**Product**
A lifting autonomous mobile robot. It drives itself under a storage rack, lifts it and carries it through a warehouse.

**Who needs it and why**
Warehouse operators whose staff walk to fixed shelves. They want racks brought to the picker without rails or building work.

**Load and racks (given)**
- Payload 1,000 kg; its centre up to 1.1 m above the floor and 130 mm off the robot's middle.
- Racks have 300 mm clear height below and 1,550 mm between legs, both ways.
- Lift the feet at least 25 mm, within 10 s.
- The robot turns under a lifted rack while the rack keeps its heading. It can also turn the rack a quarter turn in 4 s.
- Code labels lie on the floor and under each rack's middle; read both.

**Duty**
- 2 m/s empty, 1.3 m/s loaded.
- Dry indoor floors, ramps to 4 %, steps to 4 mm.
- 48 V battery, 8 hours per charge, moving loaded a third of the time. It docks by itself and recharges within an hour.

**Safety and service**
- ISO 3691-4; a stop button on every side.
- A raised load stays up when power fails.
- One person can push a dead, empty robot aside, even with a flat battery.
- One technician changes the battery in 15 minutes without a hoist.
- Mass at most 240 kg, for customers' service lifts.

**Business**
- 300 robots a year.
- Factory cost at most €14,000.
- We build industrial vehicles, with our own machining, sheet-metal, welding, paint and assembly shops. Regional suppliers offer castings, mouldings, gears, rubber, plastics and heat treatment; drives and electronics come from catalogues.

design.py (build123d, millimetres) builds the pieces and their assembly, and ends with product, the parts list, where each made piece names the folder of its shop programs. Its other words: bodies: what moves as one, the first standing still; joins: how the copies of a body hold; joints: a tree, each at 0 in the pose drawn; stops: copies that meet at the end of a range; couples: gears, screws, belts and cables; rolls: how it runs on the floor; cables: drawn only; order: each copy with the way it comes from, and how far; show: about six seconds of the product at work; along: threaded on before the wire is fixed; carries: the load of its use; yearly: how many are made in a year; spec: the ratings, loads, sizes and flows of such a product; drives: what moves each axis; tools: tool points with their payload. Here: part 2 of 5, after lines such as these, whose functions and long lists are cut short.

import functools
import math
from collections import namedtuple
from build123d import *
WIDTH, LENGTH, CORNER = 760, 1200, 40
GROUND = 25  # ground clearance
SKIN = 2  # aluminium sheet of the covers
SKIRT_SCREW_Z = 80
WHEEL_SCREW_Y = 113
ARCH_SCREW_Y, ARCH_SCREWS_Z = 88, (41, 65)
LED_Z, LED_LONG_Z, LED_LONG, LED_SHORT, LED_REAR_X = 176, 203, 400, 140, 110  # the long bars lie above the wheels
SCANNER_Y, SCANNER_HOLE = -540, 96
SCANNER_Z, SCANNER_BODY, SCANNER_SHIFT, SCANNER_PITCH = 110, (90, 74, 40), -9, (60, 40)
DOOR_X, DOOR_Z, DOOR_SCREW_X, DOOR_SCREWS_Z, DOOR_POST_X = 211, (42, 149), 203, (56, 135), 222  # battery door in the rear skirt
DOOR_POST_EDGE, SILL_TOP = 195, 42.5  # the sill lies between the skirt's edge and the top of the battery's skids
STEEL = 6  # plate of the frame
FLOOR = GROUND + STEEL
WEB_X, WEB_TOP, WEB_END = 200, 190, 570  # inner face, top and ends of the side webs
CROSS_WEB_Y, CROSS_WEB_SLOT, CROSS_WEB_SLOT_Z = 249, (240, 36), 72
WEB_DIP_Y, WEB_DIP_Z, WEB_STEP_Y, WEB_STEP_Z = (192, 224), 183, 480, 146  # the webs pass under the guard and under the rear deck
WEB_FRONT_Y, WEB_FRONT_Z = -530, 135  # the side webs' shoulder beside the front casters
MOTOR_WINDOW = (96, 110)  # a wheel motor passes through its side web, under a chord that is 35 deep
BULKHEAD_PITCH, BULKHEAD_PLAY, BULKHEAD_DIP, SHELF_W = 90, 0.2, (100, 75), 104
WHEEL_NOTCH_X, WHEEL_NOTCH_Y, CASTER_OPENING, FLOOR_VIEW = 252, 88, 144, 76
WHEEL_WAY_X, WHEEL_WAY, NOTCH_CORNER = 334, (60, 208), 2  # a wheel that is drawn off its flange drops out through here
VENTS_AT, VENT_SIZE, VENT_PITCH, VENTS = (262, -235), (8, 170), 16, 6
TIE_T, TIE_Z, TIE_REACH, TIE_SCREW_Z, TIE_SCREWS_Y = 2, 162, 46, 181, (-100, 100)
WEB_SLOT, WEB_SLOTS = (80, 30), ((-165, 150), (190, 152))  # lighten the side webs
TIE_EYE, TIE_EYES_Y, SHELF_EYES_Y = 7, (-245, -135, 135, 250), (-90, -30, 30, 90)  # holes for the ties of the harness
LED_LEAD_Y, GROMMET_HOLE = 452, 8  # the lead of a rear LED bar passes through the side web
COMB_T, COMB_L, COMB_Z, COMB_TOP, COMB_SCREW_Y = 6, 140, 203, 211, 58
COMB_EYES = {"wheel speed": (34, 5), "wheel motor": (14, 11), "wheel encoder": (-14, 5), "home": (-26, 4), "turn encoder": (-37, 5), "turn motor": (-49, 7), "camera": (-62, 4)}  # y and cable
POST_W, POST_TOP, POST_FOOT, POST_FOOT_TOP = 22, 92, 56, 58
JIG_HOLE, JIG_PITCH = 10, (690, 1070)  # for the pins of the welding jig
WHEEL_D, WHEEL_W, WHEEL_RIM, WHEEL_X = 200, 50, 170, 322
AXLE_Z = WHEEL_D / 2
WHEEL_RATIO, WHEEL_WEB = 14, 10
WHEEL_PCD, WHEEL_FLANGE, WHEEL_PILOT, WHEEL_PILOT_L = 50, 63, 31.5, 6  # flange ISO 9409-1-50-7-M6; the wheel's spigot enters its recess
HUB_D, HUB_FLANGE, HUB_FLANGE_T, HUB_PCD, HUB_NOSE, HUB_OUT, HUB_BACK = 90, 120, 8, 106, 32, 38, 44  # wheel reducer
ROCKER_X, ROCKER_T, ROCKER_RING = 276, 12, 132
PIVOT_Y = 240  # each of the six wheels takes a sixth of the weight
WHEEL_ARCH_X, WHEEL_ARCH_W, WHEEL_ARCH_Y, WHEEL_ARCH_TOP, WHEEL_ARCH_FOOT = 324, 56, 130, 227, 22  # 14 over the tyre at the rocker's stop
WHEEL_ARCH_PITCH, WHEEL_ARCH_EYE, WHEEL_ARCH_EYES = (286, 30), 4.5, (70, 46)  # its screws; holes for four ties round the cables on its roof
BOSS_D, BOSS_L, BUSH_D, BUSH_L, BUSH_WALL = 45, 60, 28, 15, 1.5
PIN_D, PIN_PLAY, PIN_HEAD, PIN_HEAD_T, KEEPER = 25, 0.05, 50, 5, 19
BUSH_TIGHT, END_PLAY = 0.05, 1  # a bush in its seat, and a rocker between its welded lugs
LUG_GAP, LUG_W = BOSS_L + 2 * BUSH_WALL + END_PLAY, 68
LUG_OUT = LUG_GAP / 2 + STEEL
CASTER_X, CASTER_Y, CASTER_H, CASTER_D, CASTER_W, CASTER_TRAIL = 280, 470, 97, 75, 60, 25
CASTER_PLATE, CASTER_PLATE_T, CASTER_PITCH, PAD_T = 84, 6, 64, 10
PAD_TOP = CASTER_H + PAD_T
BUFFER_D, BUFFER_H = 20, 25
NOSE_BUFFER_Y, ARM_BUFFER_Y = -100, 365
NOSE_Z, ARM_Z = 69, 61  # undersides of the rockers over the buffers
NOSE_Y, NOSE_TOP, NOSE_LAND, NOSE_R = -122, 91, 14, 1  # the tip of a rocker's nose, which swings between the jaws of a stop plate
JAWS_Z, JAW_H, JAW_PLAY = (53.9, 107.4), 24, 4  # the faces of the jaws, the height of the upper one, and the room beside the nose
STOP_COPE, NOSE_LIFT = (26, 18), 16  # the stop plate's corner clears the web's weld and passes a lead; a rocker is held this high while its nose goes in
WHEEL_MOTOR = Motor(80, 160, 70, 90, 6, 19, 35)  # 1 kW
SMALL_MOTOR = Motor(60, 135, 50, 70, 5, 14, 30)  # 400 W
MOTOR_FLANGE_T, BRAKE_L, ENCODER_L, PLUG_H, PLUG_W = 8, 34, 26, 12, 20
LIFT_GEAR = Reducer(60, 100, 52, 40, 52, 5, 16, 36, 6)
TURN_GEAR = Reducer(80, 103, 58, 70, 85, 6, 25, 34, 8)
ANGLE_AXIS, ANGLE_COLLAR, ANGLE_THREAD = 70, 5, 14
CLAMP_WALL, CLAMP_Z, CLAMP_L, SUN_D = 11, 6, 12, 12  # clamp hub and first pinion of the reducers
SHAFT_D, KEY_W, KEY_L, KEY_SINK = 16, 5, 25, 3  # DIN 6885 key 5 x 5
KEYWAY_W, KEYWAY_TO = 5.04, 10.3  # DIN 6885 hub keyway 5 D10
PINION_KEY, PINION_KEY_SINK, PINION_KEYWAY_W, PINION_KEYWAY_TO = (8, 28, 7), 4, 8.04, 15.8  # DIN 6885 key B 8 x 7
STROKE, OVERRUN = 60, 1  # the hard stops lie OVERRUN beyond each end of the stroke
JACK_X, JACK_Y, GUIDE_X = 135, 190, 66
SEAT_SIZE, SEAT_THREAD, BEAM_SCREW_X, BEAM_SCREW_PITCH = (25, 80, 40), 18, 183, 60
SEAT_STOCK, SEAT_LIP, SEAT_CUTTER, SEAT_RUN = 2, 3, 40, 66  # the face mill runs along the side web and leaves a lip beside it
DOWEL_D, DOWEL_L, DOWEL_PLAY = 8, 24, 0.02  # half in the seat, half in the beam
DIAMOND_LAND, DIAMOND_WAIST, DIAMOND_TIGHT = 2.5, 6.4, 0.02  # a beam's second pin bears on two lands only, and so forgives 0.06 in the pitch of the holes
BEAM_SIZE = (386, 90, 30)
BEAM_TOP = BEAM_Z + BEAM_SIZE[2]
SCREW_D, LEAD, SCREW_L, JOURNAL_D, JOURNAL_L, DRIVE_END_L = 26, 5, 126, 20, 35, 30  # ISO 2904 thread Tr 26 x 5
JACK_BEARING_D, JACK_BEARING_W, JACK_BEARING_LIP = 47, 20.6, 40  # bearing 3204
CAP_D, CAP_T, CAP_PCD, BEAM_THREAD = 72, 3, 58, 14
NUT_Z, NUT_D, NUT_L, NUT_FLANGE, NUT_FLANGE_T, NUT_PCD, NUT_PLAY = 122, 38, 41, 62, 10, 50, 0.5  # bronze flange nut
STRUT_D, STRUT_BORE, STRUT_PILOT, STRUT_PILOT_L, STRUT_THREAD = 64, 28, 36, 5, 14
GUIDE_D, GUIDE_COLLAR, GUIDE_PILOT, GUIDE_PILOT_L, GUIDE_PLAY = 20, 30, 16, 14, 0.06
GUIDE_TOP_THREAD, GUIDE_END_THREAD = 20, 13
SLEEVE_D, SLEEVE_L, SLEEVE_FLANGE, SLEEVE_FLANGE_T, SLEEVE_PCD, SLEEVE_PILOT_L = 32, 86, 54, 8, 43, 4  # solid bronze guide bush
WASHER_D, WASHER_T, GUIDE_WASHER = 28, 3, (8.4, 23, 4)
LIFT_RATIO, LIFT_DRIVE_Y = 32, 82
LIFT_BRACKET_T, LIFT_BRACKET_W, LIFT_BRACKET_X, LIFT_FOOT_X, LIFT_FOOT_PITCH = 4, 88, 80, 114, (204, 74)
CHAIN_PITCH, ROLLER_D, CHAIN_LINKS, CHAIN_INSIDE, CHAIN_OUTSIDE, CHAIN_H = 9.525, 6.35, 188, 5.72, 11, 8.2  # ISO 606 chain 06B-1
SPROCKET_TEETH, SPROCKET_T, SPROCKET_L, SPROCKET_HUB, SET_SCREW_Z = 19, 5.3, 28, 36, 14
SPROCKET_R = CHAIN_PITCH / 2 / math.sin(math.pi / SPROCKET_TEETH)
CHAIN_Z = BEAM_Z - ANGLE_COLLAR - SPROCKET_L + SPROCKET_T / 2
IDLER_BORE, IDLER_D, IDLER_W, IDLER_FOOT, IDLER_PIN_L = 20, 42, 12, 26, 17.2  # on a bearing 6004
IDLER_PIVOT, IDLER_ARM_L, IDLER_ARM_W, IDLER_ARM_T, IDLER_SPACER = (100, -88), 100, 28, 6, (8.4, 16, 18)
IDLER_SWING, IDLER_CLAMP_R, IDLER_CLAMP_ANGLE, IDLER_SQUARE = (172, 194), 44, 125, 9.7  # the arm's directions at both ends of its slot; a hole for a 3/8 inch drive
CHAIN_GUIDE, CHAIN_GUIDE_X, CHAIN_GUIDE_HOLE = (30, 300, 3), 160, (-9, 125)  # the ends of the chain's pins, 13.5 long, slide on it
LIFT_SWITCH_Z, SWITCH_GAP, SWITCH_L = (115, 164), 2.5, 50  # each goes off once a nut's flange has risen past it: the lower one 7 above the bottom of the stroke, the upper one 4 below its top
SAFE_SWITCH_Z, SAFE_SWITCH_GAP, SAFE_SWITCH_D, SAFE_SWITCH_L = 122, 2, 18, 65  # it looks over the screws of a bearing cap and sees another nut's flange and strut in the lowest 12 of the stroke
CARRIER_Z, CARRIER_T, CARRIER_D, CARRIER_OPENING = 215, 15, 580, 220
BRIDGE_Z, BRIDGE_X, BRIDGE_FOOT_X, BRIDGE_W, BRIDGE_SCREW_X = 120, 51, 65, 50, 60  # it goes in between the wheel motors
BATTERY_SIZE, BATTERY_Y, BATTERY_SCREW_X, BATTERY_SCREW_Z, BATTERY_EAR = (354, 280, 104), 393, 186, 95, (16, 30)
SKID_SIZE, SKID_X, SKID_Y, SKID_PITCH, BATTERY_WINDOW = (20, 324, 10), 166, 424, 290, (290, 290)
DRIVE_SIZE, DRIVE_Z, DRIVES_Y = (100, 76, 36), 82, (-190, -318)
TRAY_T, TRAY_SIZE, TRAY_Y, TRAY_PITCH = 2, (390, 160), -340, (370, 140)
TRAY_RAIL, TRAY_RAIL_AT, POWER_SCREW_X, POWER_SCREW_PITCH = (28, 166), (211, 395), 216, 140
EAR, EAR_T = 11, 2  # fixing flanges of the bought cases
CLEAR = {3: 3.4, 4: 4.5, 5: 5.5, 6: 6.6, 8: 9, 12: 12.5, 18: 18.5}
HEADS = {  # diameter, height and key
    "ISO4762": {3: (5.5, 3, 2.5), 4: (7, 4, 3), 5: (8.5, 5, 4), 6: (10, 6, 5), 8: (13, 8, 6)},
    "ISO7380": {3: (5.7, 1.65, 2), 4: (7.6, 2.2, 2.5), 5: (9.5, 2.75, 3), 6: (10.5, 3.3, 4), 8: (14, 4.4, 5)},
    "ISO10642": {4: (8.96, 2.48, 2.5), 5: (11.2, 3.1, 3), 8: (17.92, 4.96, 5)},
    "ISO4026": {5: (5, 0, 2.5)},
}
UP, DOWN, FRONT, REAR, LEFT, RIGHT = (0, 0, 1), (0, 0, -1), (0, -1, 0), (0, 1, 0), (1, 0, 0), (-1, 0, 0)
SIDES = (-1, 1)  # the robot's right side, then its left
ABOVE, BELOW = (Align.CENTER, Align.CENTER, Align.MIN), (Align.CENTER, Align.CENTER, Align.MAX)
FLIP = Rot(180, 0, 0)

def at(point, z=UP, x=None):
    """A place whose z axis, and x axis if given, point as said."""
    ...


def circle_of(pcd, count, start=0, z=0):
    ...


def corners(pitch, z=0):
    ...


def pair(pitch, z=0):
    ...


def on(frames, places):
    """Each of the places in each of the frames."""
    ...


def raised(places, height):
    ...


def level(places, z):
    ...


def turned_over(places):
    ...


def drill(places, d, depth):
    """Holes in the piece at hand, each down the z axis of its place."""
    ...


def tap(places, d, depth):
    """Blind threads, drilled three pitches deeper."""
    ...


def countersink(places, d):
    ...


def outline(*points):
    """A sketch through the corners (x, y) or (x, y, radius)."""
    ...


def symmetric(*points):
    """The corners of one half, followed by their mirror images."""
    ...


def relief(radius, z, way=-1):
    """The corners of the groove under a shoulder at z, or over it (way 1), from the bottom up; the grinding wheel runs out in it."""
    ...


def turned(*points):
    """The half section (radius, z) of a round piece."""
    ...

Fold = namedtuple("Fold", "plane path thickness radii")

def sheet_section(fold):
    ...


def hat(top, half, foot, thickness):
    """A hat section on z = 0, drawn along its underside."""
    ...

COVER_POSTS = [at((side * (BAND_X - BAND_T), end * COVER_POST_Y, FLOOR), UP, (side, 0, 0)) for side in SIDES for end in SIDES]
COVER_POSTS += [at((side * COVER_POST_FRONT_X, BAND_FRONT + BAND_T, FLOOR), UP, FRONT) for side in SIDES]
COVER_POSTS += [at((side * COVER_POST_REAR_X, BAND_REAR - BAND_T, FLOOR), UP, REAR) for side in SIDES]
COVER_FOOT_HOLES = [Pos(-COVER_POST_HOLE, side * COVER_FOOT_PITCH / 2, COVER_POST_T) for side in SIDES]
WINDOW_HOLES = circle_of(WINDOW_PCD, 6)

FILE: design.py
@functools.cache
def make_screw(standard, d, length):
    head, height, key = HEADS[standard][d]
    shank = [(0, -length), (0.4 * d, -length), (d / 2, 0.1 * d - length)]
    with BuildPart() as screw:
        if standard == "ISO4762":
            revolve(turned(*shank, (d / 2, 0), (head / 2, 0), (head / 2, 0.9 * height), (head / 2 - 0.1 * height, height), (0, height)), Axis.Z)
        elif standard == "ISO7380":
            with BuildSketch(Plane.XZ):
                with BuildLine():
                    Polyline((0.2 * head, height), (0, height), *shank, (d / 2, 0), (head / 2, 0), (head / 2, 0.15 * height))
                    RadiusArc((head / 2, 0.15 * height), (0.2 * head, height), -0.6 * head)
                make_face()
            revolve(axis=Axis.Z)
        else:
            revolve(turned(*shank, *[(d / 2, -height)] * (height > 0), (head / 2, 0), (0, 0)), Axis.Z)
        with BuildSketch(Plane.XY.offset(height if standard in ("ISO4762", "ISO7380") else 0)):
            RegularPolygon(key / 2, 6, major_radius=False)
        extrude(amount=-0.55 * (height or d), mode=Mode.SUBTRACT)
    return screw.part


# Frame
BATTERY = Pos(0, BATTERY_Y, FLOOR + TRAY_T + SKID_SIZE[2])
BATTERY_SCREWS = [at((side * BATTERY_SCREW_X, BATTERY_Y + BATTERY_SIZE[1] / 2, BATTERY_SCREW_Z), REAR) for side in SIDES]
SKIDS = [Pos(side * SKID_X, SKID_Y, FLOOR + TRAY_T) for side in SIDES]
SKID_HOLES = [Pos(0, end * SKID_PITCH / 2, SKID_SIZE[2]) for end in SIDES]
CHAIN_GUIDES = [Pos(-CHAIN_GUIDE_X, 0, FLOOR) * Rot(0, 0, 180), Pos(CHAIN_GUIDE_X, 0, FLOOR)]
CHAIN_GUIDE_HOLES = [Pos(CHAIN_GUIDE_HOLE[0], end * CHAIN_GUIDE_HOLE[1], CHAIN_GUIDE[2]) for end in SIDES]
IDLER_POSTS = [Pos(*IDLER_PIVOT, FLOOR), Pos(*IDLER_PIVOT, FLOOR) * Pos(Vector(IDLER_CLAMP_R, 0).rotate(Axis.Z, IDLER_CLAMP_ANGLE))]
FRONT_TRAY = Pos(0, TRAY_Y, FLOOR)
TRAY_SCREWS = on([FRONT_TRAY], corners(TRAY_PITCH, TRAY_T))
LIFT_FOOT_HOLES = corners(LIFT_FOOT_PITCH, LIFT_BRACKET_T)
LIFT_BRACKET_AT = Pos(0, LIFT_DRIVE_Y, FLOOR)
BRIDGE = hat(BRIDGE_Z - FLOOR, BRIDGE_X, BRIDGE_FOOT_X, SKIN)
BRIDGE_HOLES = pair(2 * BRIDGE_SCREW_X, SKIN)
SCANNER_BRACKET = hat(SCANNER_Z - FLOOR, 50, 76, 3)
SCANNER_BRACKET_AT = Pos(0, SCANNER_Y + SCANNER_SHIFT, FLOOR)
SCANNER_FOOT_HOLES = corners((132, 40), SCANNER_BRACKET.thickness)
BUFFERS = [Pos(side * ROCKER_X, y, FLOOR) for side in SIDES for y in (NOSE_BUFFER_Y, ARM_BUFFER_Y)]
WHEEL_ARCH = hat(WHEEL_ARCH_TOP - FLOOR, WHEEL_ARCH_Y, WHEEL_ARCH_Y + WHEEL_ARCH_FOOT, SKIN)
WHEEL_ARCHES = on(pair(2 * WHEEL_ARCH_X, FLOOR), [Rot(0, 0, 90)])
WHEEL_ARCH_HOLES = corners(WHEEL_ARCH_PITCH, SKIN)
BULKHEADS = [Pos(0, end * BULKHEAD_PITCH / 2 - CASTER_Y) for end in SIDES]
CASTERS = [Pos(side * CASTER_X, end * CASTER_Y, CASTER_H) for end in (1, -1) for side in SIDES]
JACKS = [(side * JACK_X, end * JACK_Y) for end in SIDES for side in SIDES]
GUIDES = [Pos(side * GUIDE_X, end * JACK_Y) for end in SIDES for side in SIDES]
DRIVE_HOLES = pair(DRIVE_SIZE[0] + EAR, EAR_T)


def idler_at(angle):
    return Vector(IDLER_PIVOT) + Vector(IDLER_ARM_L, 0).rotate(Axis.Z, angle)


def chain_wheels(idler_angle):
    """The sprockets in the chain's order, each with the way it is wrapped (1: anticlockwise)."""
    return [(Vector(JACKS[1]), 1), (Vector(JACKS[3]), 1), (Vector(0, LIFT_DRIVE_Y), -1), (Vector(JACKS[2]), 1), (Vector(JACKS[0]), 1), (idler_at(idler_angle), -1)]


def chain_runs(idler_angle):
    """For each sprocket: its middle, its way, the angles at which the chain meets it and wraps it, and the length of the run after it."""
    wheels, headings, runs = chain_wheels(idler_angle), [], []
    for (a, way_a), (b, way_b) in zip(wheels, wheels[1:] + wheels[:1]):
        slant = math.asin((way_a - way_b) * SPROCKET_R / (b - a).length)
        headings.append(math.degrees(math.atan2((b - a).Y, (b - a).X) + slant))
        runs.append((b - a).length * math.cos(slant))
    return [(middle, way, headings[k - 1] - 90 * way, (way * (headings[k] - headings[k - 1])) % 360, runs[k]) for k, (middle, way) in enumerate(wheels)]


def taut_idler_angle():
    """Where the idler's arm stands when a new chain is taut."""
    tight, slack = IDLER_SWING
    for _ in range(40):
        angle = (tight + slack) / 2
        links = sum(wrapped * SPROCKET_TEETH / 360 + run / CHAIN_PITCH for *_, wrapped, run in chain_runs(angle))
        tight, slack = (tight, angle) if links < CHAIN_LINKS else (angle, slack)
    return round(slack, 3)


def chain_rollers():
    """The middle of each roller, and the angle of a tooth gap on each sprocket."""
    rollers, gaps, behind = [], [], 0
    for middle, way, meets, wrapped, run in CHAIN_RUNS:
        step = 360 / SPROCKET_TEETH
        gaps.append(meets + way * behind * step)
        while behind * step < wrapped:
            rollers.append(middle + Vector(SPROCKET_R, 0).rotate(Axis.Z, meets + way * behind * step))
            behind += 1
        behind -= wrapped / step
        while behind * CHAIN_PITCH < run - 0.1:
            rollers.append(middle + Vector(SPROCKET_R, way * behind * CHAIN_PITCH).rotate(Axis.Z, meets + way * wrapped))
            behind += 1
        behind -= run / CHAIN_PITCH
    return rollers, gaps


IDLER_ANGLE = taut_idler_angle()
CHAIN_RUNS = chain_runs(IDLER_ANGLE)
ROLLERS, GAPS = chain_rollers()
JACK_TURNS = [GAPS[4], GAPS[0], GAPS[3], GAPS[1]]


def make_base_plate():
    with BuildPart() as plate:
        with BuildSketch(Plane.XY.offset(GROUND)) as blank:
            RectangleRounded(WIDTH - 2 * SKIN, LENGTH - 2 * SKIN, CORNER - SKIN)
            Circle(FLOOR_VIEW / 2, mode=Mode.SUBTRACT)
            with Locations(*pair(WIDTH)):
                RectangleRounded(WIDTH - 2 * WHEEL_NOTCH_X, 2 * WHEEL_NOTCH_Y, 10, mode=Mode.SUBTRACT)
            with Locations(*pair(2 * WHEEL_WAY_X)):
                RectangleRounded(*WHEEL_WAY, 6, mode=Mode.SUBTRACT)
            fillet([v for v in blank.vertices() if round(abs(v.Y)) == WHEEL_NOTCH_Y and abs(v.X) > ROCKER_X], NOTCH_CORNER)
            with Locations(*corners((2 * CASTER_X, 2 * CASTER_Y))):
                Circle(CASTER_OPENING / 2, mode=Mode.SUBTRACT)
            with Locations((0, SKID_Y)):  # the battery's floor closes this window
                RectangleRounded(*BATTERY_WINDOW, 20, mode=Mode.SUBTRACT)
            with Locations((0, TRAY_Y)):  # and the front tray this one
                RectangleRounded(TRAY_PITCH[0] - 20, TRAY_PITCH[1] - 10, 10, mode=Mode.SUBTRACT)
            with Locations(*[(side * VENTS_AT[0], VENTS_AT[1]) for side in SIDES]):  # air for the servo drives
                with GridLocations(VENT_PITCH, 0, VENTS, 1):
                    SlotOverall(*VENT_SIZE[::-1], rotation=90, mode=Mode.SUBTRACT)
        extrude(amount=STEEL)
        drill(level(BUFFERS + on(COVER_POSTS, COVER_FOOT_HOLES) + on([LIFT_BRACKET_AT], LIFT_FOOT_HOLES), FLOOR), 6, STEEL)
        drill(level(TRAY_SCREWS + on(SKIDS, SKID_HOLES) + on([SCANNER_BRACKET_AT], SCANNER_FOOT_HOLES), FLOOR), 5, STEEL)
        drill(level(on(WHEEL_ARCHES, WHEEL_ARCH_HOLES), FLOOR), 5, STEEL)
        drill(IDLER_POSTS, 8, STEEL)
        drill(level(on(CHAIN_GUIDES, CHAIN_GUIDE_HOLES) + BRIDGE_HOLES, FLOOR), 4, STEEL)
        drill(level(WINDOW_HOLES, FLOOR), 3, STEEL)
        drill(level(GUIDES, FLOOR), 13, STEEL)  # for the end screws of the guide posts
        drill(corners(JIG_PITCH, FLOOR), JIG_HOLE, STEEL)
    return plate.part


def across_x(*points):
    """Places on a plate that lies about x = 0, for holes at (y, z)."""
    return [at((ROCKER_T, y, z), (1, 0, 0)) for y, z in points]


def across_y(*points):
    """Places on a plate that lies about y = 0, for holes at (x, z)."""
    return [at((x, ROCKER_T, z), REAR) for x, z in points]


THROUGH = 2 * ROCKER_T
COMB_HOLES = across_x(*[(end * COMB_SCREW_Y, TIE_SCREW_Z) for end in SIDES])


def make_side_web():
    nose = 55
    dip = [(WEB_DIP_Y[1] + 7, WEB_TOP, 5), (WEB_DIP_Y[1], WEB_DIP_Z, 5), (WEB_DIP_Y[0], WEB_DIP_Z, 5), (WEB_DIP_Y[0] - 7, WEB_TOP, 5)]
    edge = outline(
        (-WEB_END, FLOOR), (WEB_END, FLOOR), (WEB_END, nose, 5), (WEB_END - 36, WEB_STEP_Z - 26, 10), (WEB_STEP_Y, WEB_STEP_Z, 6), (WEB_STEP_Y, WEB_TOP),
        *symmetric(*dip), (-CROSS_WEB_Y - 12, WEB_TOP, 10), (-CROSS_WEB_Y - 70, WEB_FRONT_Z, 20),
        (WEB_FRONT_Y, WEB_FRONT_Z, 5), (WEB_FRONT_Y, nose, 10), (-WEB_END, nose, 5),
    )
    with BuildPart() as web:
        extrude(Plane.YZ * edge, amount=STEEL / 2, both=True)
        with BuildSketch(Plane.YZ):
            with Locations((0, AXLE_Z)):
                RectangleRounded(*MOTOR_WINDOW, 12)
            with Locations((335, 110), (432, 100)):
                RectangleRounded(76, 84, 25)
            with Locations(*WEB_SLOTS):
                SlotOverall(*WEB_SLOT)
            with Locations(*[(place.position.Y, PAD_TOP) for place in BULKHEADS]):  # notches for the bulkheads' arms
                Rectangle(STEEL + BULKHEAD_PLAY, WEB_FRONT_Z - PAD_TOP, align=(Align.CENTER, Align.MIN))
        extrude(amount=STEEL, both=True, mode=Mode.SUBTRACT)
        drill(across_x(*[(y, TIE_SCREW_Z) for y in TIE_SCREWS_Y]), 5, THROUGH)
        drill(across_x(*[(y + hole.position.X, DRIVE_Z) for y in DRIVES_Y for hole in DRIVE_HOLES]), 4, THROUGH)
        drill(COMB_HOLES, 4, THROUGH)
        drill(across_x(*[(y, TIE_SCREW_Z) for y in TIE_EYES_Y]), TIE_EYE, THROUGH)
        drill(across_x((LED_LEAD_Y, LED_Z)), GROMMET_HOLE, THROUGH)
    return web.part


def make_grommet():
    r = GROMMET_HOLE / 2
    with BuildPart() as grommet:
        revolve(turned((2.25, -STEEL - 1.5), (r, -STEEL - 1.5), (r + 0.6, -STEEL), (r, -STEEL), (r, 0), (r + 1.5, 0), (r + 1.5, 1.5), (2.25, 1.5)), Axis.Z)
    return grommet.part


def make_cross_web():
    with BuildPart() as web:
        extrude(Plane.XZ * outline(*symmetric((WEB_X, FLOOR), (WEB_X, WEB_DIP_Z), (JACK_X - 25, WEB_DIP_Z, 10), (JACK_X - 55, 110, 20))), amount=STEEL / 2, both=True)
        with BuildSketch(Plane.XZ):
            with Locations((0, CROSS_WEB_SLOT_Z)):  # the rear one takes the battery's nose
                SlotOverall(*CROSS_WEB_SLOT)
        extrude(amount=STEEL, both=True, mode=Mode.SUBTRACT)
        drill(across_y(*[(JACK_X, z) for z in LIFT_SWITCH_Z]), CLEAR[12], THROUGH)
        drill(across_y((-JACK_X, SAFE_SWITCH_Z)), CLEAR[SAFE_SWITCH_D], THROUGH)
    return web.part


def make_bulkhead():
    """Its arms reach out through the side webs and stand on the shelves of the front casters."""
    tip = CASTER_X + CASTER_PLATE / 2 - 5
    edge = outline(*symmetric((WEB_X, FLOOR), (WEB_X, PAD_TOP), (tip, PAD_TOP), (tip, PAD_TOP + 12, 5), (WEB_X + 40, WEB_FRONT_Z, 40), (WEB_X - 25, WEB_FRONT_Z, 20), (*BULKHEAD_DIP, 30)))
    with BuildPart() as bulkhead:
        extrude(Plane.XZ * edge, amount=STEEL / 2, both=True)
    return bulkhead.part


def make_gusset():
    """Ties the pivot lugs to the side web; x = 0 lies under the rocker."""
    inner, top, notch = WEB_X + STEEL - ROCKER_X, AXLE_Z + 20, ROCKER_T / 2 + 4
    edge = outline((inner, FLOOR), (LUG_OUT + 8, FLOOR), (LUG_OUT + 8, top, 5), (notch, top, 3), (notch, ARM_Z - 8, 4), (-notch, ARM_Z - 8, 4), (-notch, top, 3), (inner, top + 15))
    with BuildPart() as gusset:
        extrude(Plane.XZ * edge, amount=STEEL / 2, both=True)
    return gusset.part


def make_stop_plate():
    """Its jaws end a rocker's swing both ways, behind the buffers, and keep the wheel motor off the chain and the side web; x = 0 lies under the rocker."""
    inner, half, (lower, upper) = WEB_X + STEEL - ROCKER_X, ROCKER_T / 2 + JAW_PLAY, JAWS_Z
    cope_x, cope_z = inner + STOP_COPE[0], FLOOR + STOP_COPE[1]
    edge = outline(
        (inner, cope_z), (cope_x, cope_z, 8), (cope_x, FLOOR), (half, FLOOR), (half, lower, 2), (-half, lower, 3),
        (-half, upper, 3), (half, upper, 2), (half, upper + JAW_H, 5), (inner, upper + JAW_H),
    )
    with BuildPart() as plate:
        extrude(Plane.XZ * edge, amount=STEEL / 2, both=True)
    return plate.part


def make_pivot_lug():
    with BuildPart() as lug:
        extrude(Plane.YZ * outline(*symmetric((LUG_W / 2, FLOOR), (LUG_W / 2, AXLE_Z + 28, 8))), amount=STEEL / 2, both=True)
        drill(across_x((0, AXLE_Z)), PIN_D, THROUGH)
        drill(across_x((0, AXLE_Z - KEEPER)), 5, THROUGH)
    return lug.part


SEAT_HOLES = [Pos(BEAM_SCREW_X - WEB_X + SEAT_SIZE[0] / 2, side * BEAM_SCREW_PITCH / 2, SEAT_SIZE[2]) for side in SIDES]
SEAT_DOWEL = Pos(SEAT_HOLES[0].position.X, 0, SEAT_SIZE[2])


def make_beam_seat():
    """All four are faced, tapped and reamed from one zero in one set-up of the welded frame; the side web stands at +x."""
    width, length, height = SEAT_SIZE
    with BuildPart() as seat:
        Box(width, length, height + SEAT_STOCK, align=ABOVE)
        with BuildSketch(Plane.XY.offset(height)):
            with Locations((width / 2 - SEAT_LIP, 0)):
                RectangleRounded(2 * SEAT_CUTTER, SEAT_RUN + SEAT_CUTTER, SEAT_CUTTER / 2, align=(Align.MAX, Align.CENTER))
        extrude(amount=SEAT_STOCK, mode=Mode.SUBTRACT)
        tap(SEAT_HOLES, 8, SEAT_THREAD)
        drill([SEAT_DOWEL], DOWEL_D, DOWEL_L / 2)
        drill([SEAT_DOWEL], DOWEL_D - 0.2, DOWEL_L / 2 + 2)
    return seat.part


def make_dowel():
    with BuildPart() as dowel:
        Cylinder(DOWEL_D / 2, DOWEL_L, align=ABOVE)
        chamfer(dowel.edges().filter_by(GeomType.CIRCLE), 0.5)
    return dowel.part


def make_diamond_pin():
    """Its shank is pressed in; the lands of its head look along y, across the beam."""
    r, shank, half = DOWEL_D / 2, (DOWEL_D + DIAMOND_TIGHT) / 2, DOWEL_L / 2
    with BuildPart() as pin:
        revolve(turned((0, 0), (r - 0.5, 0), (shank, 0.5), (shank, half), (r, half), (r, DOWEL_L - 0.5), (r - 0.5, DOWEL_L), (0, DOWEL_L)), Axis.Z)
        with BuildSketch(Plane.XY.offset(half)):
            Circle(DOWEL_D)
            add(outline(*symmetric((DIAMOND_LAND / 2, -r), (DIAMOND_WAIST / 2, 0), (DIAMOND_LAND / 2, r))), mode=Mode.SUBTRACT)
        extrude(amount=half, mode=Mode.SUBTRACT)
    return pin.part


def make_door_post():
    """Takes a skirt screw and backs the battery door."""
    near, far, top = DOOR_POST_EDGE, DOOR_POST_X + POST_W / 2, DOOR_SCREWS_Z[1] + 10
    with BuildPart() as post:
        extrude(Plane.XZ * outline((near, FLOOR), (far, FLOOR), (far, POST_TOP, 5), (DOOR_X + 5, top, 5), (near, top, 5)), amount=STEEL / 2, both=True)
        drill(across_y((DOOR_POST_X, SKIRT_SCREW_Z)), 6, THROUGH)
        drill(across_y(*[(DOOR_SCREW_X, z) for z in DOOR_SCREWS_Z]), 5, THROUGH)
    return post.part


def make_door_sill():
    """Backs the skirt and its bumper under the battery door, and keeps the battery off them on its way out."""
    with BuildPart() as sill:
        Box(2 * DOOR_POST_EDGE, STEEL, SILL_TOP - FLOOR, align=ABOVE)
    return sill.part


def make_battery_lug():
    inner, half = BATTERY_SIZE[0] / 2 + 1, BATTERY_EAR[1] / 2
    edge = outline((WEB_X, BATTERY_SCREW_Z - half), (WEB_X, BATTERY_SCREW_Z + half), (inner, BATTERY_SCREW_Z + half, 4), (inner, BATTERY_SCREW_Z - half, 4))
    with BuildPart() as lug:
        extrude(Plane.XZ * edge, amount=STEEL / 2, both=True)
        drill(across_y((BATTERY_SCREW_X, BATTERY_SCREW_Z)), 6, THROUGH)
    return lug.part


RAIL_SCREW_HOLES = [Pos(POWER_SCREW_X - TRAY_RAIL_AT[0], end * POWER_SCREW_PITCH / 2, STEEL) for end in SIDES]


def make_tray_rail():
    with BuildPart() as rail:
        with BuildSketch():
            RectangleRounded(*TRAY_RAIL, 3)
        extrude(amount=STEEL)
        drill(RAIL_SCREW_HOLES, 5, STEEL)
    return rail.part


def make_battery_floor():
    with BuildPart() as floor:
        with BuildSketch(Plane.XY.offset(FLOOR)):
            with Locations((0, SKID_Y)):
                RectangleRounded(2 * SKID_X + SKID_SIZE[0], SKID_SIZE[1], 3)
        extrude(amount=TRAY_T)
        drill(level(on(SKIDS, SKID_HOLES), FLOOR + TRAY_T), CLEAR[5], TRAY_T)
    return floor.part


def make_battery_skid():
    with BuildPart() as skid:
        with BuildSketch():
            RectangleRounded(*SKID_SIZE[:2], 3)
        extrude(amount=SKID_SIZE[2])
        drill(SKID_HOLES, CLEAR[5], SKID_SIZE[2])
        countersink(SKID_HOLES, 5)
    return skid.part


def make_skirt_post():
    """Its foot reaches away from the nearest corner of the body, for a longer weld."""
    half, toe = POST_W / 2, POST_W / 2 - POST_FOOT
    edge = outline((toe, FLOOR), (half, FLOOR), (half, POST_TOP, 5), (-half, POST_TOP, 5), (-half, POST_FOOT_TOP, 10), (toe, FLOOR + STEEL, 3))
    with BuildPart() as post:
        extrude(Plane.XZ * edge, amount=STEEL / 2, both=True)
        drill(across_y((0, SKIRT_SCREW_Z)), 6, THROUGH)
    return post.part


def make_wheel_post():
    """Takes a skirt screw and backs the wheel hatch."""
    near, far = ARCH_SCREW_Y - 9, WHEEL_SCREW_Y + POST_W / 2
    with BuildPart() as post:
        extrude(Plane.YZ * outline((near, FLOOR), (far, FLOOR), (far, POST_TOP, 5), (near, POST_TOP, 5)), amount=STEEL / 2, both=True)
        drill(across_x((WHEEL_SCREW_Y, SKIRT_SCREW_Z)), 6, THROUGH)
        drill(across_x(*[(ARCH_SCREW_Y, z) for z in ARCH_SCREWS_Z]), 5, THROUGH)
    return post.part

TIE = Fold(Plane.XZ, [(0, WEB_TOP), (0, TIE_Z), (TIE_REACH, TIE_Z)], TIE_T, [TIE_T])
TIE_HOLES = [at((TIE_T, y, TIE_SCREW_Z), (1, 0, 0)) for y in TIE_SCREWS_Y]


def make_tie_angle():
    """The harness is tied to it where it passes over a wheel motor; it takes none of the frame's load."""
    with BuildPart() as tie:
        extrude(sheet_section(TIE), amount=TIE_SCREWS_Y[-1] + 14, both=True)
        drill(TIE_HOLES, CLEAR[5], TIE_T)
        drill([Pos(TIE_REACH - 10, y, TIE_Z + TIE_T) for y in SHELF_EYES_Y], TIE_EYE, TIE_T)
    return tie.part


def make_wheel_arch():
    """Roofs a drive wheel; the cables that pass over the tyre lie on it, side by side."""
    with BuildPart() as arch:
        extrude(sheet_section(WHEEL_ARCH), amount=WHEEL_ARCH_W / 2, both=True)
        drill(WHEEL_ARCH_HOLES, CLEAR[5], SKIN)
        with Locations((0, 0, WHEEL_ARCH_TOP - FLOOR)):
            with GridLocations(*WHEEL_ARCH_EYES, 4, 2):
                Cylinder(WHEEL_ARCH_EYE / 2, SKIN, align=BELOW, mode=Mode.SUBTRACT)
    return arch.part


def make_cable_comb():
    """Relieves the cables that move with a rocker or the carrier: each is pressed through a slit into its eye, and tied on both sides."""
    bottom = TIE_SCREW_Z - 7
    with BuildPart() as comb:
        with BuildSketch(Plane.YZ):
            add(outline(*symmetric((COMB_L / 2, bottom, 4), (COMB_L / 2, COMB_TOP, 4))))
            for y, d in COMB_EYES.values():
                with Locations((y, COMB_Z)):
                    Circle(d / 2 + 0.1, mode=Mode.SUBTRACT)
                    Rectangle(0.75 * d, COMB_TOP - bottom, align=(Align.CENTER, Align.MIN), mode=Mode.SUBTRACT)
        extrude(amount=COMB_T / 2, both=True)
        drill(COMB_HOLES, CLEAR[4], THROUGH)
    return comb.part


# Rockers
HUB_HOLES = circle_of(HUB_PCD, 8, 22.5)
BOSS_HOLE = BOSS_D + 0.3


def make_side_rocker():
    pad, top = CASTER_PLATE / 2, AXLE_Z + 40
    edge = outline(
        (NOSE_Y, NOSE_Z, NOSE_R), (0, NOSE_Z), (0, ARM_Z), (ARM_BUFFER_Y + 17, ARM_Z, 10), (CASTER_Y - pad - 15, PAD_TOP, 20), (CASTER_Y + pad - 5, PAD_TOP),
        (CASTER_Y + pad - 5, PAD_TOP + 12, 5), (CASTER_Y - pad - 10, top, 40), (0, top), (NOSE_Y + NOSE_LAND, NOSE_TOP, 10), (NOSE_Y, NOSE_TOP, NOSE_R),
    )
    with BuildPart() as rocker:
        with BuildSketch(Plane.YZ):
            add(edge)
            with Locations((0, AXLE_Z)):
                Circle(ROCKER_RING / 2)
                Circle(HUB_D / 2, mode=Mode.SUBTRACT)
        extrude(amount=ROCKER_T / 2, both=True)
        drill(across_x((PIVOT_Y, AXLE_Z)), BOSS_HOLE, THROUGH)
        drill(on(across_x((0, AXLE_Z)), HUB_HOLES), 6, THROUGH)
    return rocker.part


def make_pivot_boss():
    outer, inner, end = BOSS_D / 2, BUSH_D / 2, BOSS_L / 2
    half = [(inner, end - 1), (inner + 1, end), (outer - 1, end), (outer, end - 1)]
    with BuildPart() as boss:
        revolve(turned(*half, *[(r, -z) for r, z in reversed(half)]), Axis.Z)
    return boss.part


PIN_R, PIN_L = (PIN_D - PIN_PLAY) / 2, 2 * LUG_OUT + 2
PIN_PROFILE = [(PIN_R - 1, -PIN_L), (PIN_R, 1 - PIN_L), *relief(PIN_R, 0), (PIN_HEAD / 2, 0), (PIN_HEAD / 2, PIN_HEAD_T)]


def make_pivot_pin():
    with BuildPart() as pin:
        revolve(turned((0, -PIN_L), *PIN_PROFILE, (0, PIN_HEAD_T)), Axis.Z)
        drill([Pos(0, -KEEPER, PIN_HEAD_T)], CLEAR[5], PIN_HEAD_T)
    return pin.part


CASTER_HOLES = corners((CASTER_PITCH, CASTER_PITCH))


def make_caster_pad():
    with BuildPart() as pad:
        with BuildSketch():
            RectangleRounded(CASTER_PLATE, CASTER_PLATE, 8)
        extrude(amount=PAD_T)
        drill(raised(CASTER_HOLES, PAD_T), CLEAR[8], PAD_T)
    return pad.part


def make_caster_shelf():
    """Carries a front caster; it is welded to the side web and under the arms of both bulkheads."""
    inner, outer = WEB_X + STEEL - CASTER_X, CASTER_PLATE / 2
    with BuildPart() as shelf:
        extrude(outline((inner, -SHELF_W / 2), (outer, -SHELF_W / 2, 4), (outer, SHELF_W / 2, 4), (inner, SHELF_W / 2)), amount=PAD_T)
        drill(raised(CASTER_HOLES, PAD_T), CLEAR[8], PAD_T)
    return shelf.part


def make_pivot_bush():
    r = (BUSH_D + BUSH_TIGHT) / 2
    with BuildPart() as bush:
        revolve(turned((PIN_D / 2, -BUSH_L), (r - 0.3, -BUSH_L), (r, 0.6 - BUSH_L), (r, 0), (17.5, 0), (17.5, BUSH_WALL), (PIN_D / 2, BUSH_WALL)), Axis.Z)
    return bush.part


def make_buffer():
    with BuildPart() as buffer:
        Cylinder(BUFFER_D / 2, BUFFER_H, align=ABOVE)
        Cylinder(3, STEEL, align=BELOW)
    return buffer.part


def make_caster_plate():
    with BuildPart() as plate:
        with BuildSketch():
            RectangleRounded(CASTER_PLATE, CASTER_PLATE, 8)
        extrude(amount=-CASTER_PLATE_T)
        revolve(turned((0, -CASTER_PLATE_T), (10, -CASTER_PLATE_T), (10, -12), (14, -12), (14, -15), (0, -15)), Axis.Z)  # king pin
        drill(CASTER_HOLES, CLEAR[8], CASTER_PLATE_T)
    return plate.part


CASTER_AXLE = at((0, CASTER_TRAIL, CASTER_D / 2 - CASTER_H), (1, 0, 0))


def make_caster_fork():
    axle = CASTER_AXLE.position.Z
    with BuildPart() as fork:
        revolve(turned((0, -18), (33, -18), (35, -14), (35, -6.1), (10.1, -6.1), (10.1, -11.9), (14.1, -11.9), (14.1, -15.1), (0, -15.1)), Axis.Z)  # ball race
        extrude(Plane.YZ * outline((-24, -18), (CASTER_TRAIL - 9, axle - 13, 10), (CASTER_TRAIL + 16, axle - 13, 10), (30, -18)), amount=7, both=True)
        with Locations(CASTER_AXLE):  # axle, with a head at each end
            Cylinder(6, CASTER_W - 2)
        with Locations(*raised([CASTER_AXLE, CASTER_AXLE * FLIP], CASTER_W / 2 - 1)):
            Cylinder(8, 2.9, align=BELOW)
    return fork.part


def make_caster_wheel():
    """The two wheels of a caster turn each on its own, so that they roll round the king pin and do not scrub."""
    r, out = CASTER_D / 2, CASTER_W / 2
    with BuildPart() as wheel:
        revolve(turned((6.05, 7.1), (12, 7.1), (12, 8), (r, 8, 4), (r, out, 4), (9, out), (9, out - 4), (6.05, out - 4)), Axis.Z)
    return wheel.part


# Drives: z points out along the shaft, from the flange's seat
def motor_holes(motor):
    return circle_of(motor.pcd, 4, 45)


def make_motor(motor):
    half, length, relief = motor.flange / 2, motor.length - BRAKE_L - ENCODER_L, motor.pcd / math.sqrt(8) - motor.screw - 0.5
    with BuildPart() as stator:
        with BuildSketch():
            RectangleRounded(motor.flange, motor.flange, 5)
        extrude(amount=-length)
        with BuildSketch(Plane.XY.offset(-MOTOR_FLANGE_T)):  # room for the screws and their key
            with Locations(*corners((2 * relief + half, 2 * relief + half))):
                RectangleRounded(half, half, 5)
        extrude(amount=-length, mode=Mode.SUBTRACT)
        Cylinder(motor.pilot / 2, 3, align=ABOVE)
        drill([Pos(0, 0, 3)], motor.shaft + 0.1, length + 3)
        drill([Pos(0, 0, -18)], 0.55 * motor.flange + 1, length - 30)
        drill(motor_holes(motor), CLEAR[motor.screw], MOTOR_FLANGE_T)
    return stator.part


def make_rotor(motor):
    r, core, length = motor.shaft / 2, 0.275 * motor.flange, motor.length - BRAKE_L - ENCODER_L
    with BuildPart() as rotor:
        revolve(turned((0, 12 - motor.length), (r, 12 - motor.length), (r, 12.1 - length), (core, 12.1 - length), (core, -18.1), (r, -18.1), (r, motor.reach - 0.5), (r - 0.5, motor.reach), (0, motor.reach)), Axis.Z)
    return rotor.part


def motor_plug(motor, z):
    """Where a cable leaves the back of a motor."""
    return at((0, motor.flange / 2 + PLUG_H, z - motor.length), REAR)


def motor_back(motor, start, length, bore):
    with BuildPart() as housing:
        with Locations((0, 0, start - motor.length)):
            Cylinder(motor.pcd / 2 - motor.screw - 0.5, length, align=ABOVE)
        with Locations(motor_plug(motor, start + length / 2)):
            Box(PLUG_W, length - 8, motor.flange / 2, align=BELOW)
        drill([Pos(0, 0, start + length - motor.length)], motor.shaft + 0.1, bore)
    return housing.part


def make_brake(motor):
    return motor_back(motor, ENCODER_L, BRAKE_L, BRAKE_L)


def make_encoder(motor):
    return motor_back(motor, 0, ENCODER_L, ENCODER_L - 11)


def clamp_screw(motor):
    return at((motor.shaft / 2 + 4.5, 5, CLAMP_Z + CLAMP_L / 2), REAR)


def make_reducer_input(motor):
    """The slit hub that clamps the motor's shaft, with the first pinion on its end."""
    r, end = motor.shaft / 2, motor.reach + 4
    with BuildPart() as hub:
        revolve(turned((r, CLAMP_Z), (r + CLAMP_WALL, CLAMP_Z), (r + CLAMP_WALL, CLAMP_Z + CLAMP_L), (r + 3, CLAMP_Z + CLAMP_L), (r + 3, end), (SUN_D / 2, end), (SUN_D / 2, end + 10), (0, end + 10), (0, motor.reach + 0.5), (r, motor.reach + 0.5)), Axis.Z)
        with Locations((r + CLAMP_WALL / 2, 0, 0)):
            Box(2 * CLAMP_WALL, 1, motor.reach - 4, align=ABOVE, mode=Mode.SUBTRACT)
        drill(raised([clamp_screw(motor)], 15), 7.5, 15)
        drill([clamp_screw(motor)], CLEAR[4], 5)
        drill([clamp_screw(motor)], 4, 25)
    return hub.part


def motor_seat(place, motor, depth):
    """Cuts a motor's pilot, room for the clamp hub and a way for its key into the case at hand."""
    back = turned_over([place])
    drill(back, motor.pilot + 0.05, 4)
    drill(back, motor.shaft + 2 * CLAMP_WALL + 0.2, CLAMP_Z + CLAMP_L + 0.1)
    drill(back, motor.shaft + 6.1, depth)
    drill(on(back, motor_holes(motor)), motor.screw, 2.5 * motor.screw)
    drill(raised([place * clamp_screw(motor)], motor.flange), 8, motor.flange)


WHEEL_DOWEL, *WHEEL_HOLES = circle_of(WHEEL_PCD, 8)
HUB_INNER = WHEEL_MOTOR.reach + 4.5 - HUB_BACK  # where the reducer's output begins


def make_wheel_reducer():
    with BuildPart() as case:
        revolve(turned((0, -HUB_FLANGE_T), (HUB_FLANGE / 2, -HUB_FLANGE_T), (HUB_FLANGE / 2, 0), (HUB_D / 2 - 0.02, 0), (HUB_D / 2 - 0.02, HUB_NOSE - 1), (HUB_D / 2 - 1, HUB_NOSE), (0, HUB_NOSE)), Axis.Z)
        with BuildSketch(Plane.XY.offset(-HUB_BACK)):
            RectangleRounded(WHEEL_MOTOR.flange, WHEEL_MOTOR.flange, 5)
        extrude(amount=HUB_BACK - HUB_FLANGE_T)
        motor_seat(Pos(0, 0, -HUB_BACK), WHEEL_MOTOR, HUB_BACK + HUB_NOSE)
        revolve(turned((0, HUB_INNER - 0.1), (36.1, HUB_INNER - 0.1), (36.1, HUB_NOSE - 9.9), (WHEEL_FLANGE / 2 + 0.1, HUB_NOSE - 9.9), (WHEEL_FLANGE / 2 + 0.1, HUB_NOSE), (0, HUB_NOSE)), Axis.Z, mode=Mode.SUBTRACT)
        drill(HUB_HOLES, CLEAR[6], HUB_FLANGE_T)
    return case.part


def make_wheel_reducer_output():
    with BuildPart() as flange:
        revolve(turned((0, HUB_INNER), (36, HUB_INNER), (36, HUB_NOSE - 10), (WHEEL_FLANGE / 2, HUB_NOSE - 10), (WHEEL_FLANGE / 2, HUB_OUT), (0, HUB_OUT)), Axis.Z)
        drill([Pos(0, 0, HUB_OUT)], WHEEL_PILOT, WHEEL_PILOT_L)
        drill(raised([WHEEL_DOWEL], HUB_OUT), 6, 7)
        drill(raised(WHEEL_HOLES, HUB_OUT), 6, 12)
        drill(turned_over([Pos(0, 0, HUB_INNER)]), SUN_D + 1, 10)
    return flange.part


TREAD_Z = WHEEL_X - ROCKER_X + ROCKER_T / 2  # the wheel's middle, from the reducer's seat


def make_wheel_centre():
    """It comes off sideways by 11, its screws taken out one by one through the wheel hatch, and then drops out of the raised robot."""
    rim, near, far, web = WHEEL_RIM / 2, TREAD_Z - WHEEL_W / 2, TREAD_Z + WHEEL_W / 2, HUB_OUT + WHEEL_WEB
    spigot, tip = WHEEL_PILOT / 2 - 0.02, HUB_OUT - WHEEL_PILOT_L + 2
    with BuildPart() as centre:
        revolve(turned((10, tip), (spigot - 0.5, tip), (spigot, tip + 0.5), (spigot, HUB_OUT), (rim - 8, HUB_OUT, 5), (rim - 6, near), (rim, near), (rim, far), (rim - 6, far), (rim - 8, web, 5), (10, web)), Axis.Z)
        drill(raised(WHEEL_HOLES, web), CLEAR[6], WHEEL_WEB)
        drill(circle_of(110, 6, 30, web), 26, WHEEL_WEB)
    return centre.part


def make_wheel_tread():
    near, far = TREAD_Z - WHEEL_W / 2, TREAD_Z + WHEEL_W / 2
    with BuildPart() as tread:
        revolve(turned((WHEEL_RIM / 2, near), (WHEEL_D / 2, near, 5), (WHEEL_D / 2, far, 5), (WHEEL_RIM / 2, far)), Axis.Z)
    return tread.part


ANGLE_INNER = -ANGLE_AXIS - 12  # where the output begins


def angle_holes(reducer):
    return circle_of(reducer.pcd, 4, 45)


def angle_motor(reducer):
    return at((reducer.neck, 0, -ANGLE_AXIS), RIGHT)


def make_angle_reducer(reducer):
    with BuildPart() as case:
        with BuildSketch():
            RectangleRounded(reducer.size, reducer.size, 8)
        extrude(amount=-reducer.length)
        with BuildSketch(Plane(angle_motor(reducer))):
            RectangleRounded(SMALL_MOTOR.flange, SMALL_MOTOR.flange, 5)
        extrude(amount=reducer.neck)
        Cylinder(reducer.pilot / 2 - 0.02, 3, align=ABOVE)
        drill([Pos(0, 0, 3)], reducer.shaft + 4.1, 3.1 - ANGLE_INNER)
        drill([Pos(0, 0, -7.9)], reducer.size - 15.8, 36.2)
        motor_seat(angle_motor(reducer), SMALL_MOTOR, reducer.neck)
        drill(angle_holes(reducer), reducer.screw, ANGLE_THREAD)
    return case.part


def keyway(seat):
    """Cuts the seat of a key into the shaft at hand."""
    with BuildSketch() as slot:
        SlotOverall(KEY_L, KEY_W, rotation=90)
    extrude(seat * slot.sketch, amount=KEY_W, mode=Mode.SUBTRACT)


ANGLE_KEY = at((SHAFT_D / 2 - KEY_SINK, 0, (ANGLE_COLLAR + LIFT_GEAR.reach) / 2), LEFT)
TURN_KEY = at((TURN_GEAR.shaft / 2 - PINION_KEY_SINK, 0, TURN_GEAR.reach - PINION_KEY[1] / 2), LEFT)
JACK_KEY = at((SHAFT_D / 2 - KEY_SINK, 0, 1 - JOURNAL_L - DRIVE_END_L / 2), LEFT)
SET_SCREW = at((SPROCKET_HUB / 2, 0, SET_SCREW_Z), LEFT)


def angle_output(reducer):
    r, journal, cage, reach = reducer.shaft / 2 - 0.01, reducer.shaft / 2 + 2, reducer.size / 2 - 10, reducer.reach
    stem = reducer.neck - SMALL_MOTOR.reach - 14.5  # beside the first pinion
    with BuildPart() as shaft:
        revolve(turned(
            (0, ANGLE_INNER), (stem, ANGLE_INNER), (stem, 12 - ANGLE_AXIS), (journal, 12 - ANGLE_AXIS), (journal, -44), (cage, -44), (cage, -8), (journal, -8),
            (journal, ANGLE_COLLAR), (r, ANGLE_COLLAR), (r, reach - 0.5), (r - 0.5, reach), (0, reach),
        ), Axis.Z)
        drill([Pos(0, 0, reach)], reducer.thread, ANGLE_THREAD)
    return shaft.part


def make_lift_reducer_output():
    with BuildPart() as shaft:
        add(angle_output(LIFT_GEAR))
        keyway(ANGLE_KEY)
    return shaft.part


def make_turn_reducer_output():
    with BuildPart() as shaft:
        add(angle_output(TURN_GEAR))
        with Locations(TURN_KEY):
            Box(*PINION_KEY, align=ABOVE, mode=Mode.SUBTRACT)
    return shaft.part


def make_pinion_key():
    with BuildPart() as key:
        Box(*PINION_KEY, align=ABOVE)
    return key.part


def make_parallel_key():
    with BuildPart() as key:
        with BuildSketch():
            SlotOverall(KEY_L, KEY_W, rotation=90)
        extrude(amount=KEY_W)
    return key.part


# Lift
BEAM_HOLES = corners((2 * BEAM_SCREW_X, BEAM_SCREW_PITCH), BEAM_SIZE[2])
BEAM_DOWELS = pair(2 * BEAM_SCREW_X, BEAM_SIZE[2])
CAP_HOLES = circle_of(CAP_PCD, 4)
SLEEVE_HOLES = circle_of(SLEEVE_PCD, 4, 45)
NUT_HOLES = circle_of(NUT_PCD, 4, 45)
BEAM_EYE = 44  # lightens the beam


def make_jack_beam():
    top = BEAM_SIZE[2]
    jacks, guides = pair(2 * JACK_X, top), pair(2 * GUIDE_X, top)
    with BuildPart() as beam:
        Box(*BEAM_SIZE, align=ABOVE)
        drill(jacks, JACK_BEARING_D, JACK_BEARING_W)
        drill(jacks, JACK_BEARING_LIP, top)
        with Locations(*jacks):  # leads the bearing in
            Cone(JACK_BEARING_D / 2, JACK_BEARING_D / 2 + 0.5, 0.5, align=BELOW, mode=Mode.SUBTRACT)
        drill(guides, SLEEVE_D, top)
        with Locations(*guides):
            Cone(SLEEVE_D / 2, SLEEVE_D / 2 + 0.5, 0.5, align=BELOW, mode=Mode.SUBTRACT)
        drill(BEAM_DOWELS, DOWEL_D + DOWEL_PLAY, top)
        drill([Pos(0, 0, top)], BEAM_EYE, top)
        drill(BEAM_HOLES, CLEAR[8], top)
        tap(on(jacks, CAP_HOLES), 5, BEAM_THREAD)
        tap(on(guides, SLEEVE_HOLES), 5, BEAM_THREAD)
    return beam.part


def make_bearing_cap():
    with BuildPart() as cap:
        Cylinder(CAP_D / 2, CAP_T, align=ABOVE)
        drill([Pos(0, 0, CAP_T)], JACK_BEARING_LIP, CAP_T)
        drill(raised(CAP_HOLES, CAP_T), CLEAR[5], CAP_T)
    return cap.part


def ring(inner, outer, height):
    with BuildPart() as piece:
        revolve(turned((inner / 2, 0), (outer / 2, 0), (outer / 2, height), (inner / 2, height)), Axis.Z)
    return piece.part


def make_jack_bearing_inner():
    return ring(JOURNAL_D, 29, JACK_BEARING_W)


def make_jack_bearing_outer():
    return ring(29.1, JACK_BEARING_D, JACK_BEARING_W)


def make_lead_screw():
    """Its lead angle of 3.9 degrees lies under the greased flanks' friction angle of 6, so each jack holds its load by itself; z = 0 lies on the bearing."""
    r, end = SHAFT_D / 2 - 0.01, -JOURNAL_L - DRIVE_END_L
    with BuildPart() as screw:
        revolve(turned((0, end), (r - 0.5, end), (r, end + 0.5), (r, -JOURNAL_L), (JOURNAL_D / 2, -JOURNAL_L), (JOURNAL_D / 2, 0), (SCREW_D / 2, 0), (SCREW_D / 2, SCREW_L - 1), (SCREW_D / 2 - 1, SCREW_L), (0, SCREW_L)), Axis.Z)
        keyway(JACK_KEY)
    return screw.part


def make_lead_nut():
    with BuildPart() as nut:
        Cylinder(NUT_FLANGE / 2, NUT_FLANGE_T, align=BELOW)
        revolve(turned((0, 0), (NUT_D / 2 - 0.02, 0), (NUT_D / 2 - 0.02, NUT_L - 1), (NUT_D / 2 - 1, NUT_L), (0, NUT_L)), Axis.Z)
        drill([Pos(0, 0, NUT_L)], SCREW_D + NUT_PLAY, NUT_L + NUT_FLANGE_T)
        drill(NUT_HOLES, CLEAR[6], NUT_FLANGE_T)
    return nut.part


def make_lock_nut():
    with BuildPart() as nut:
        revolve(turned((JOURNAL_D / 2, 0), (13.5, 0), (16, -1.5), (16, -6), (JOURNAL_D / 2, -6)), Axis.Z)
        with Locations(*circle_of(32, 4)):
            Box(4, 4, 6, align=BELOW, mode=Mode.SUBTRACT)
    return nut.part


STRUT_L = CARRIER_Z - NUT_Z
STRUT_OUTSIDE = [(STRUT_D / 2 - 0.5, 0), (STRUT_D / 2, 0.5), (STRUT_D / 2, STRUT_L), (STRUT_PILOT / 2 - 0.03, STRUT_L), (STRUT_PILOT / 2 - 0.03, STRUT_L + STRUT_PILOT_L - 1), (STRUT_PILOT / 2 - 1.03, STRUT_L + STRUT_PILOT_L)]
STRUT_INSIDE = [(STRUT_BORE / 2, STRUT_L + STRUT_PILOT_L), (STRUT_BORE / 2, NUT_L + 1), (NUT_D / 2, NUT_L + 1), (NUT_D / 2, 0.5), (NUT_D / 2 + 0.5, 0)]


def make_strut():
    with BuildPart() as strut:
        revolve(turned(*STRUT_OUTSIDE, *STRUT_INSIDE), Axis.Z)
        tap(turned_over(NUT_HOLES) + raised(NUT_HOLES, STRUT_L), 6, STRUT_THREAD)
    return strut.part


GUIDE_COLLAR_L = CARRIER_Z - BEAM_TOP - SLEEVE_L - OVERRUN
GUIDE_L = CARRIER_Z - BEAM_TOP + SLEEVE_PILOT_L + STROKE + OVERRUN
GUIDE_R = GUIDE_D / 2 - 0.01
GUIDE_PROFILE = [
    (GUIDE_R - 1, -GUIDE_L), (GUIDE_R, 1 - GUIDE_L), *relief(GUIDE_R, -GUIDE_COLLAR_L), (GUIDE_COLLAR / 2, -GUIDE_COLLAR_L), (GUIDE_COLLAR / 2, 0),
    *relief(GUIDE_PILOT / 2 - 0.02, 0, 1), (GUIDE_PILOT / 2 - 0.02, GUIDE_PILOT_L - 1), (GUIDE_PILOT / 2 - 1.02, GUIDE_PILOT_L),
]


def make_guide_post():
    """z = 0 lies under the carrier; the collar is the lower hard stop."""
    with BuildPart() as post:
        revolve(turned((0, -GUIDE_L), *GUIDE_PROFILE, (0, GUIDE_PILOT_L)), Axis.Z)
        tap([Pos(0, 0, GUIDE_PILOT_L)], 8, GUIDE_TOP_THREAD)
        tap([Pos(0, 0, -GUIDE_L) * FLIP], 6, GUIDE_END_THREAD)
    return post.part


def make_guide_bush():
    """Its pilot enters the beam's bore; both ends are solid metal and take the hard stops."""
    r, bore = SLEEVE_D / 2 - 0.01, (GUIDE_D + GUIDE_PLAY) / 2
    with BuildPart() as bush:
        revolve(turned((bore, -SLEEVE_PILOT_L), (r - 0.5, -SLEEVE_PILOT_L), (r, 0.5 - SLEEVE_PILOT_L), (r, SLEEVE_L), (bore + 0.5, SLEEVE_L), (bore, SLEEVE_L - 0.5)), Axis.Z)
        revolve(turned((r, 0), (SLEEVE_FLANGE / 2, 0), (SLEEVE_FLANGE / 2, SLEEVE_FLANGE_T), (r, SLEEVE_FLANGE_T)), Axis.Z)
        drill(raised(SLEEVE_HOLES, SLEEVE_FLANGE_T), CLEAR[5], SLEEVE_FLANGE_T)
    return bush.part


def make_end_washer():
    return ring(CLEAR[6], WASHER_D, WASHER_T)


def sprocket_rim():
    """A sprocket seen along its axis, with a gap on +x."""
    seat = 0.51 * ROLLER_D
    with BuildSketch() as gap:
        with Locations((SPROCKET_R, 0)):
            Circle(seat)
            Polygon((-0.45 * seat, -0.89 * seat), (seat, -1.62 * seat), (seat, 1.62 * seat), (-0.45 * seat, 0.89 * seat), align=None)
    with BuildSketch() as rim:
        Circle(SPROCKET_R + 0.2 * CHAIN_PITCH)
        with PolarLocations(0, SPROCKET_TEETH):
            add(gap.sketch, mode=Mode.SUBTRACT)
    return rim.sketch


def make_sprocket():
    with BuildPart() as sprocket:
        extrude(sprocket_rim(), amount=SPROCKET_T / 2, both=True)
        Cylinder(SPROCKET_HUB / 2, SPROCKET_L - SPROCKET_T / 2, align=ABOVE)
        Cylinder(SHAFT_D / 2, 2 * SPROCKET_L, mode=Mode.SUBTRACT)
        with Locations((KEYWAY_TO / 2, 0)):
            Box(KEYWAY_TO, KEYWAY_W, 2 * SPROCKET_L, mode=Mode.SUBTRACT)
        drill([SET_SCREW], 5, SPROCKET_HUB / 2)
    return sprocket.part


def make_idler_sprocket():
    with BuildPart() as sprocket:
        extrude(sprocket_rim(), amount=SPROCKET_T / 2, both=True)
        Cylinder(IDLER_D / 2 + 2, IDLER_W)
        Cylinder(13.55, IDLER_W, mode=Mode.SUBTRACT)
    return sprocket.part


def make_idler_race():
    return ring(IDLER_BORE, 27, IDLER_W)


IDLER_ARM_Z = FLOOR + IDLER_SPACER[2]
IDLER_SEAT, IDLER_PIN_R = IDLER_ARM_Z - CHAIN_Z - IDLER_W / 2, IDLER_BORE / 2 - 0.01
CLIP_T, CLIP_GROOVE, CLIP_GROOVE_W = 1.2, 19, 1.3  # DIN 471 circlip 20
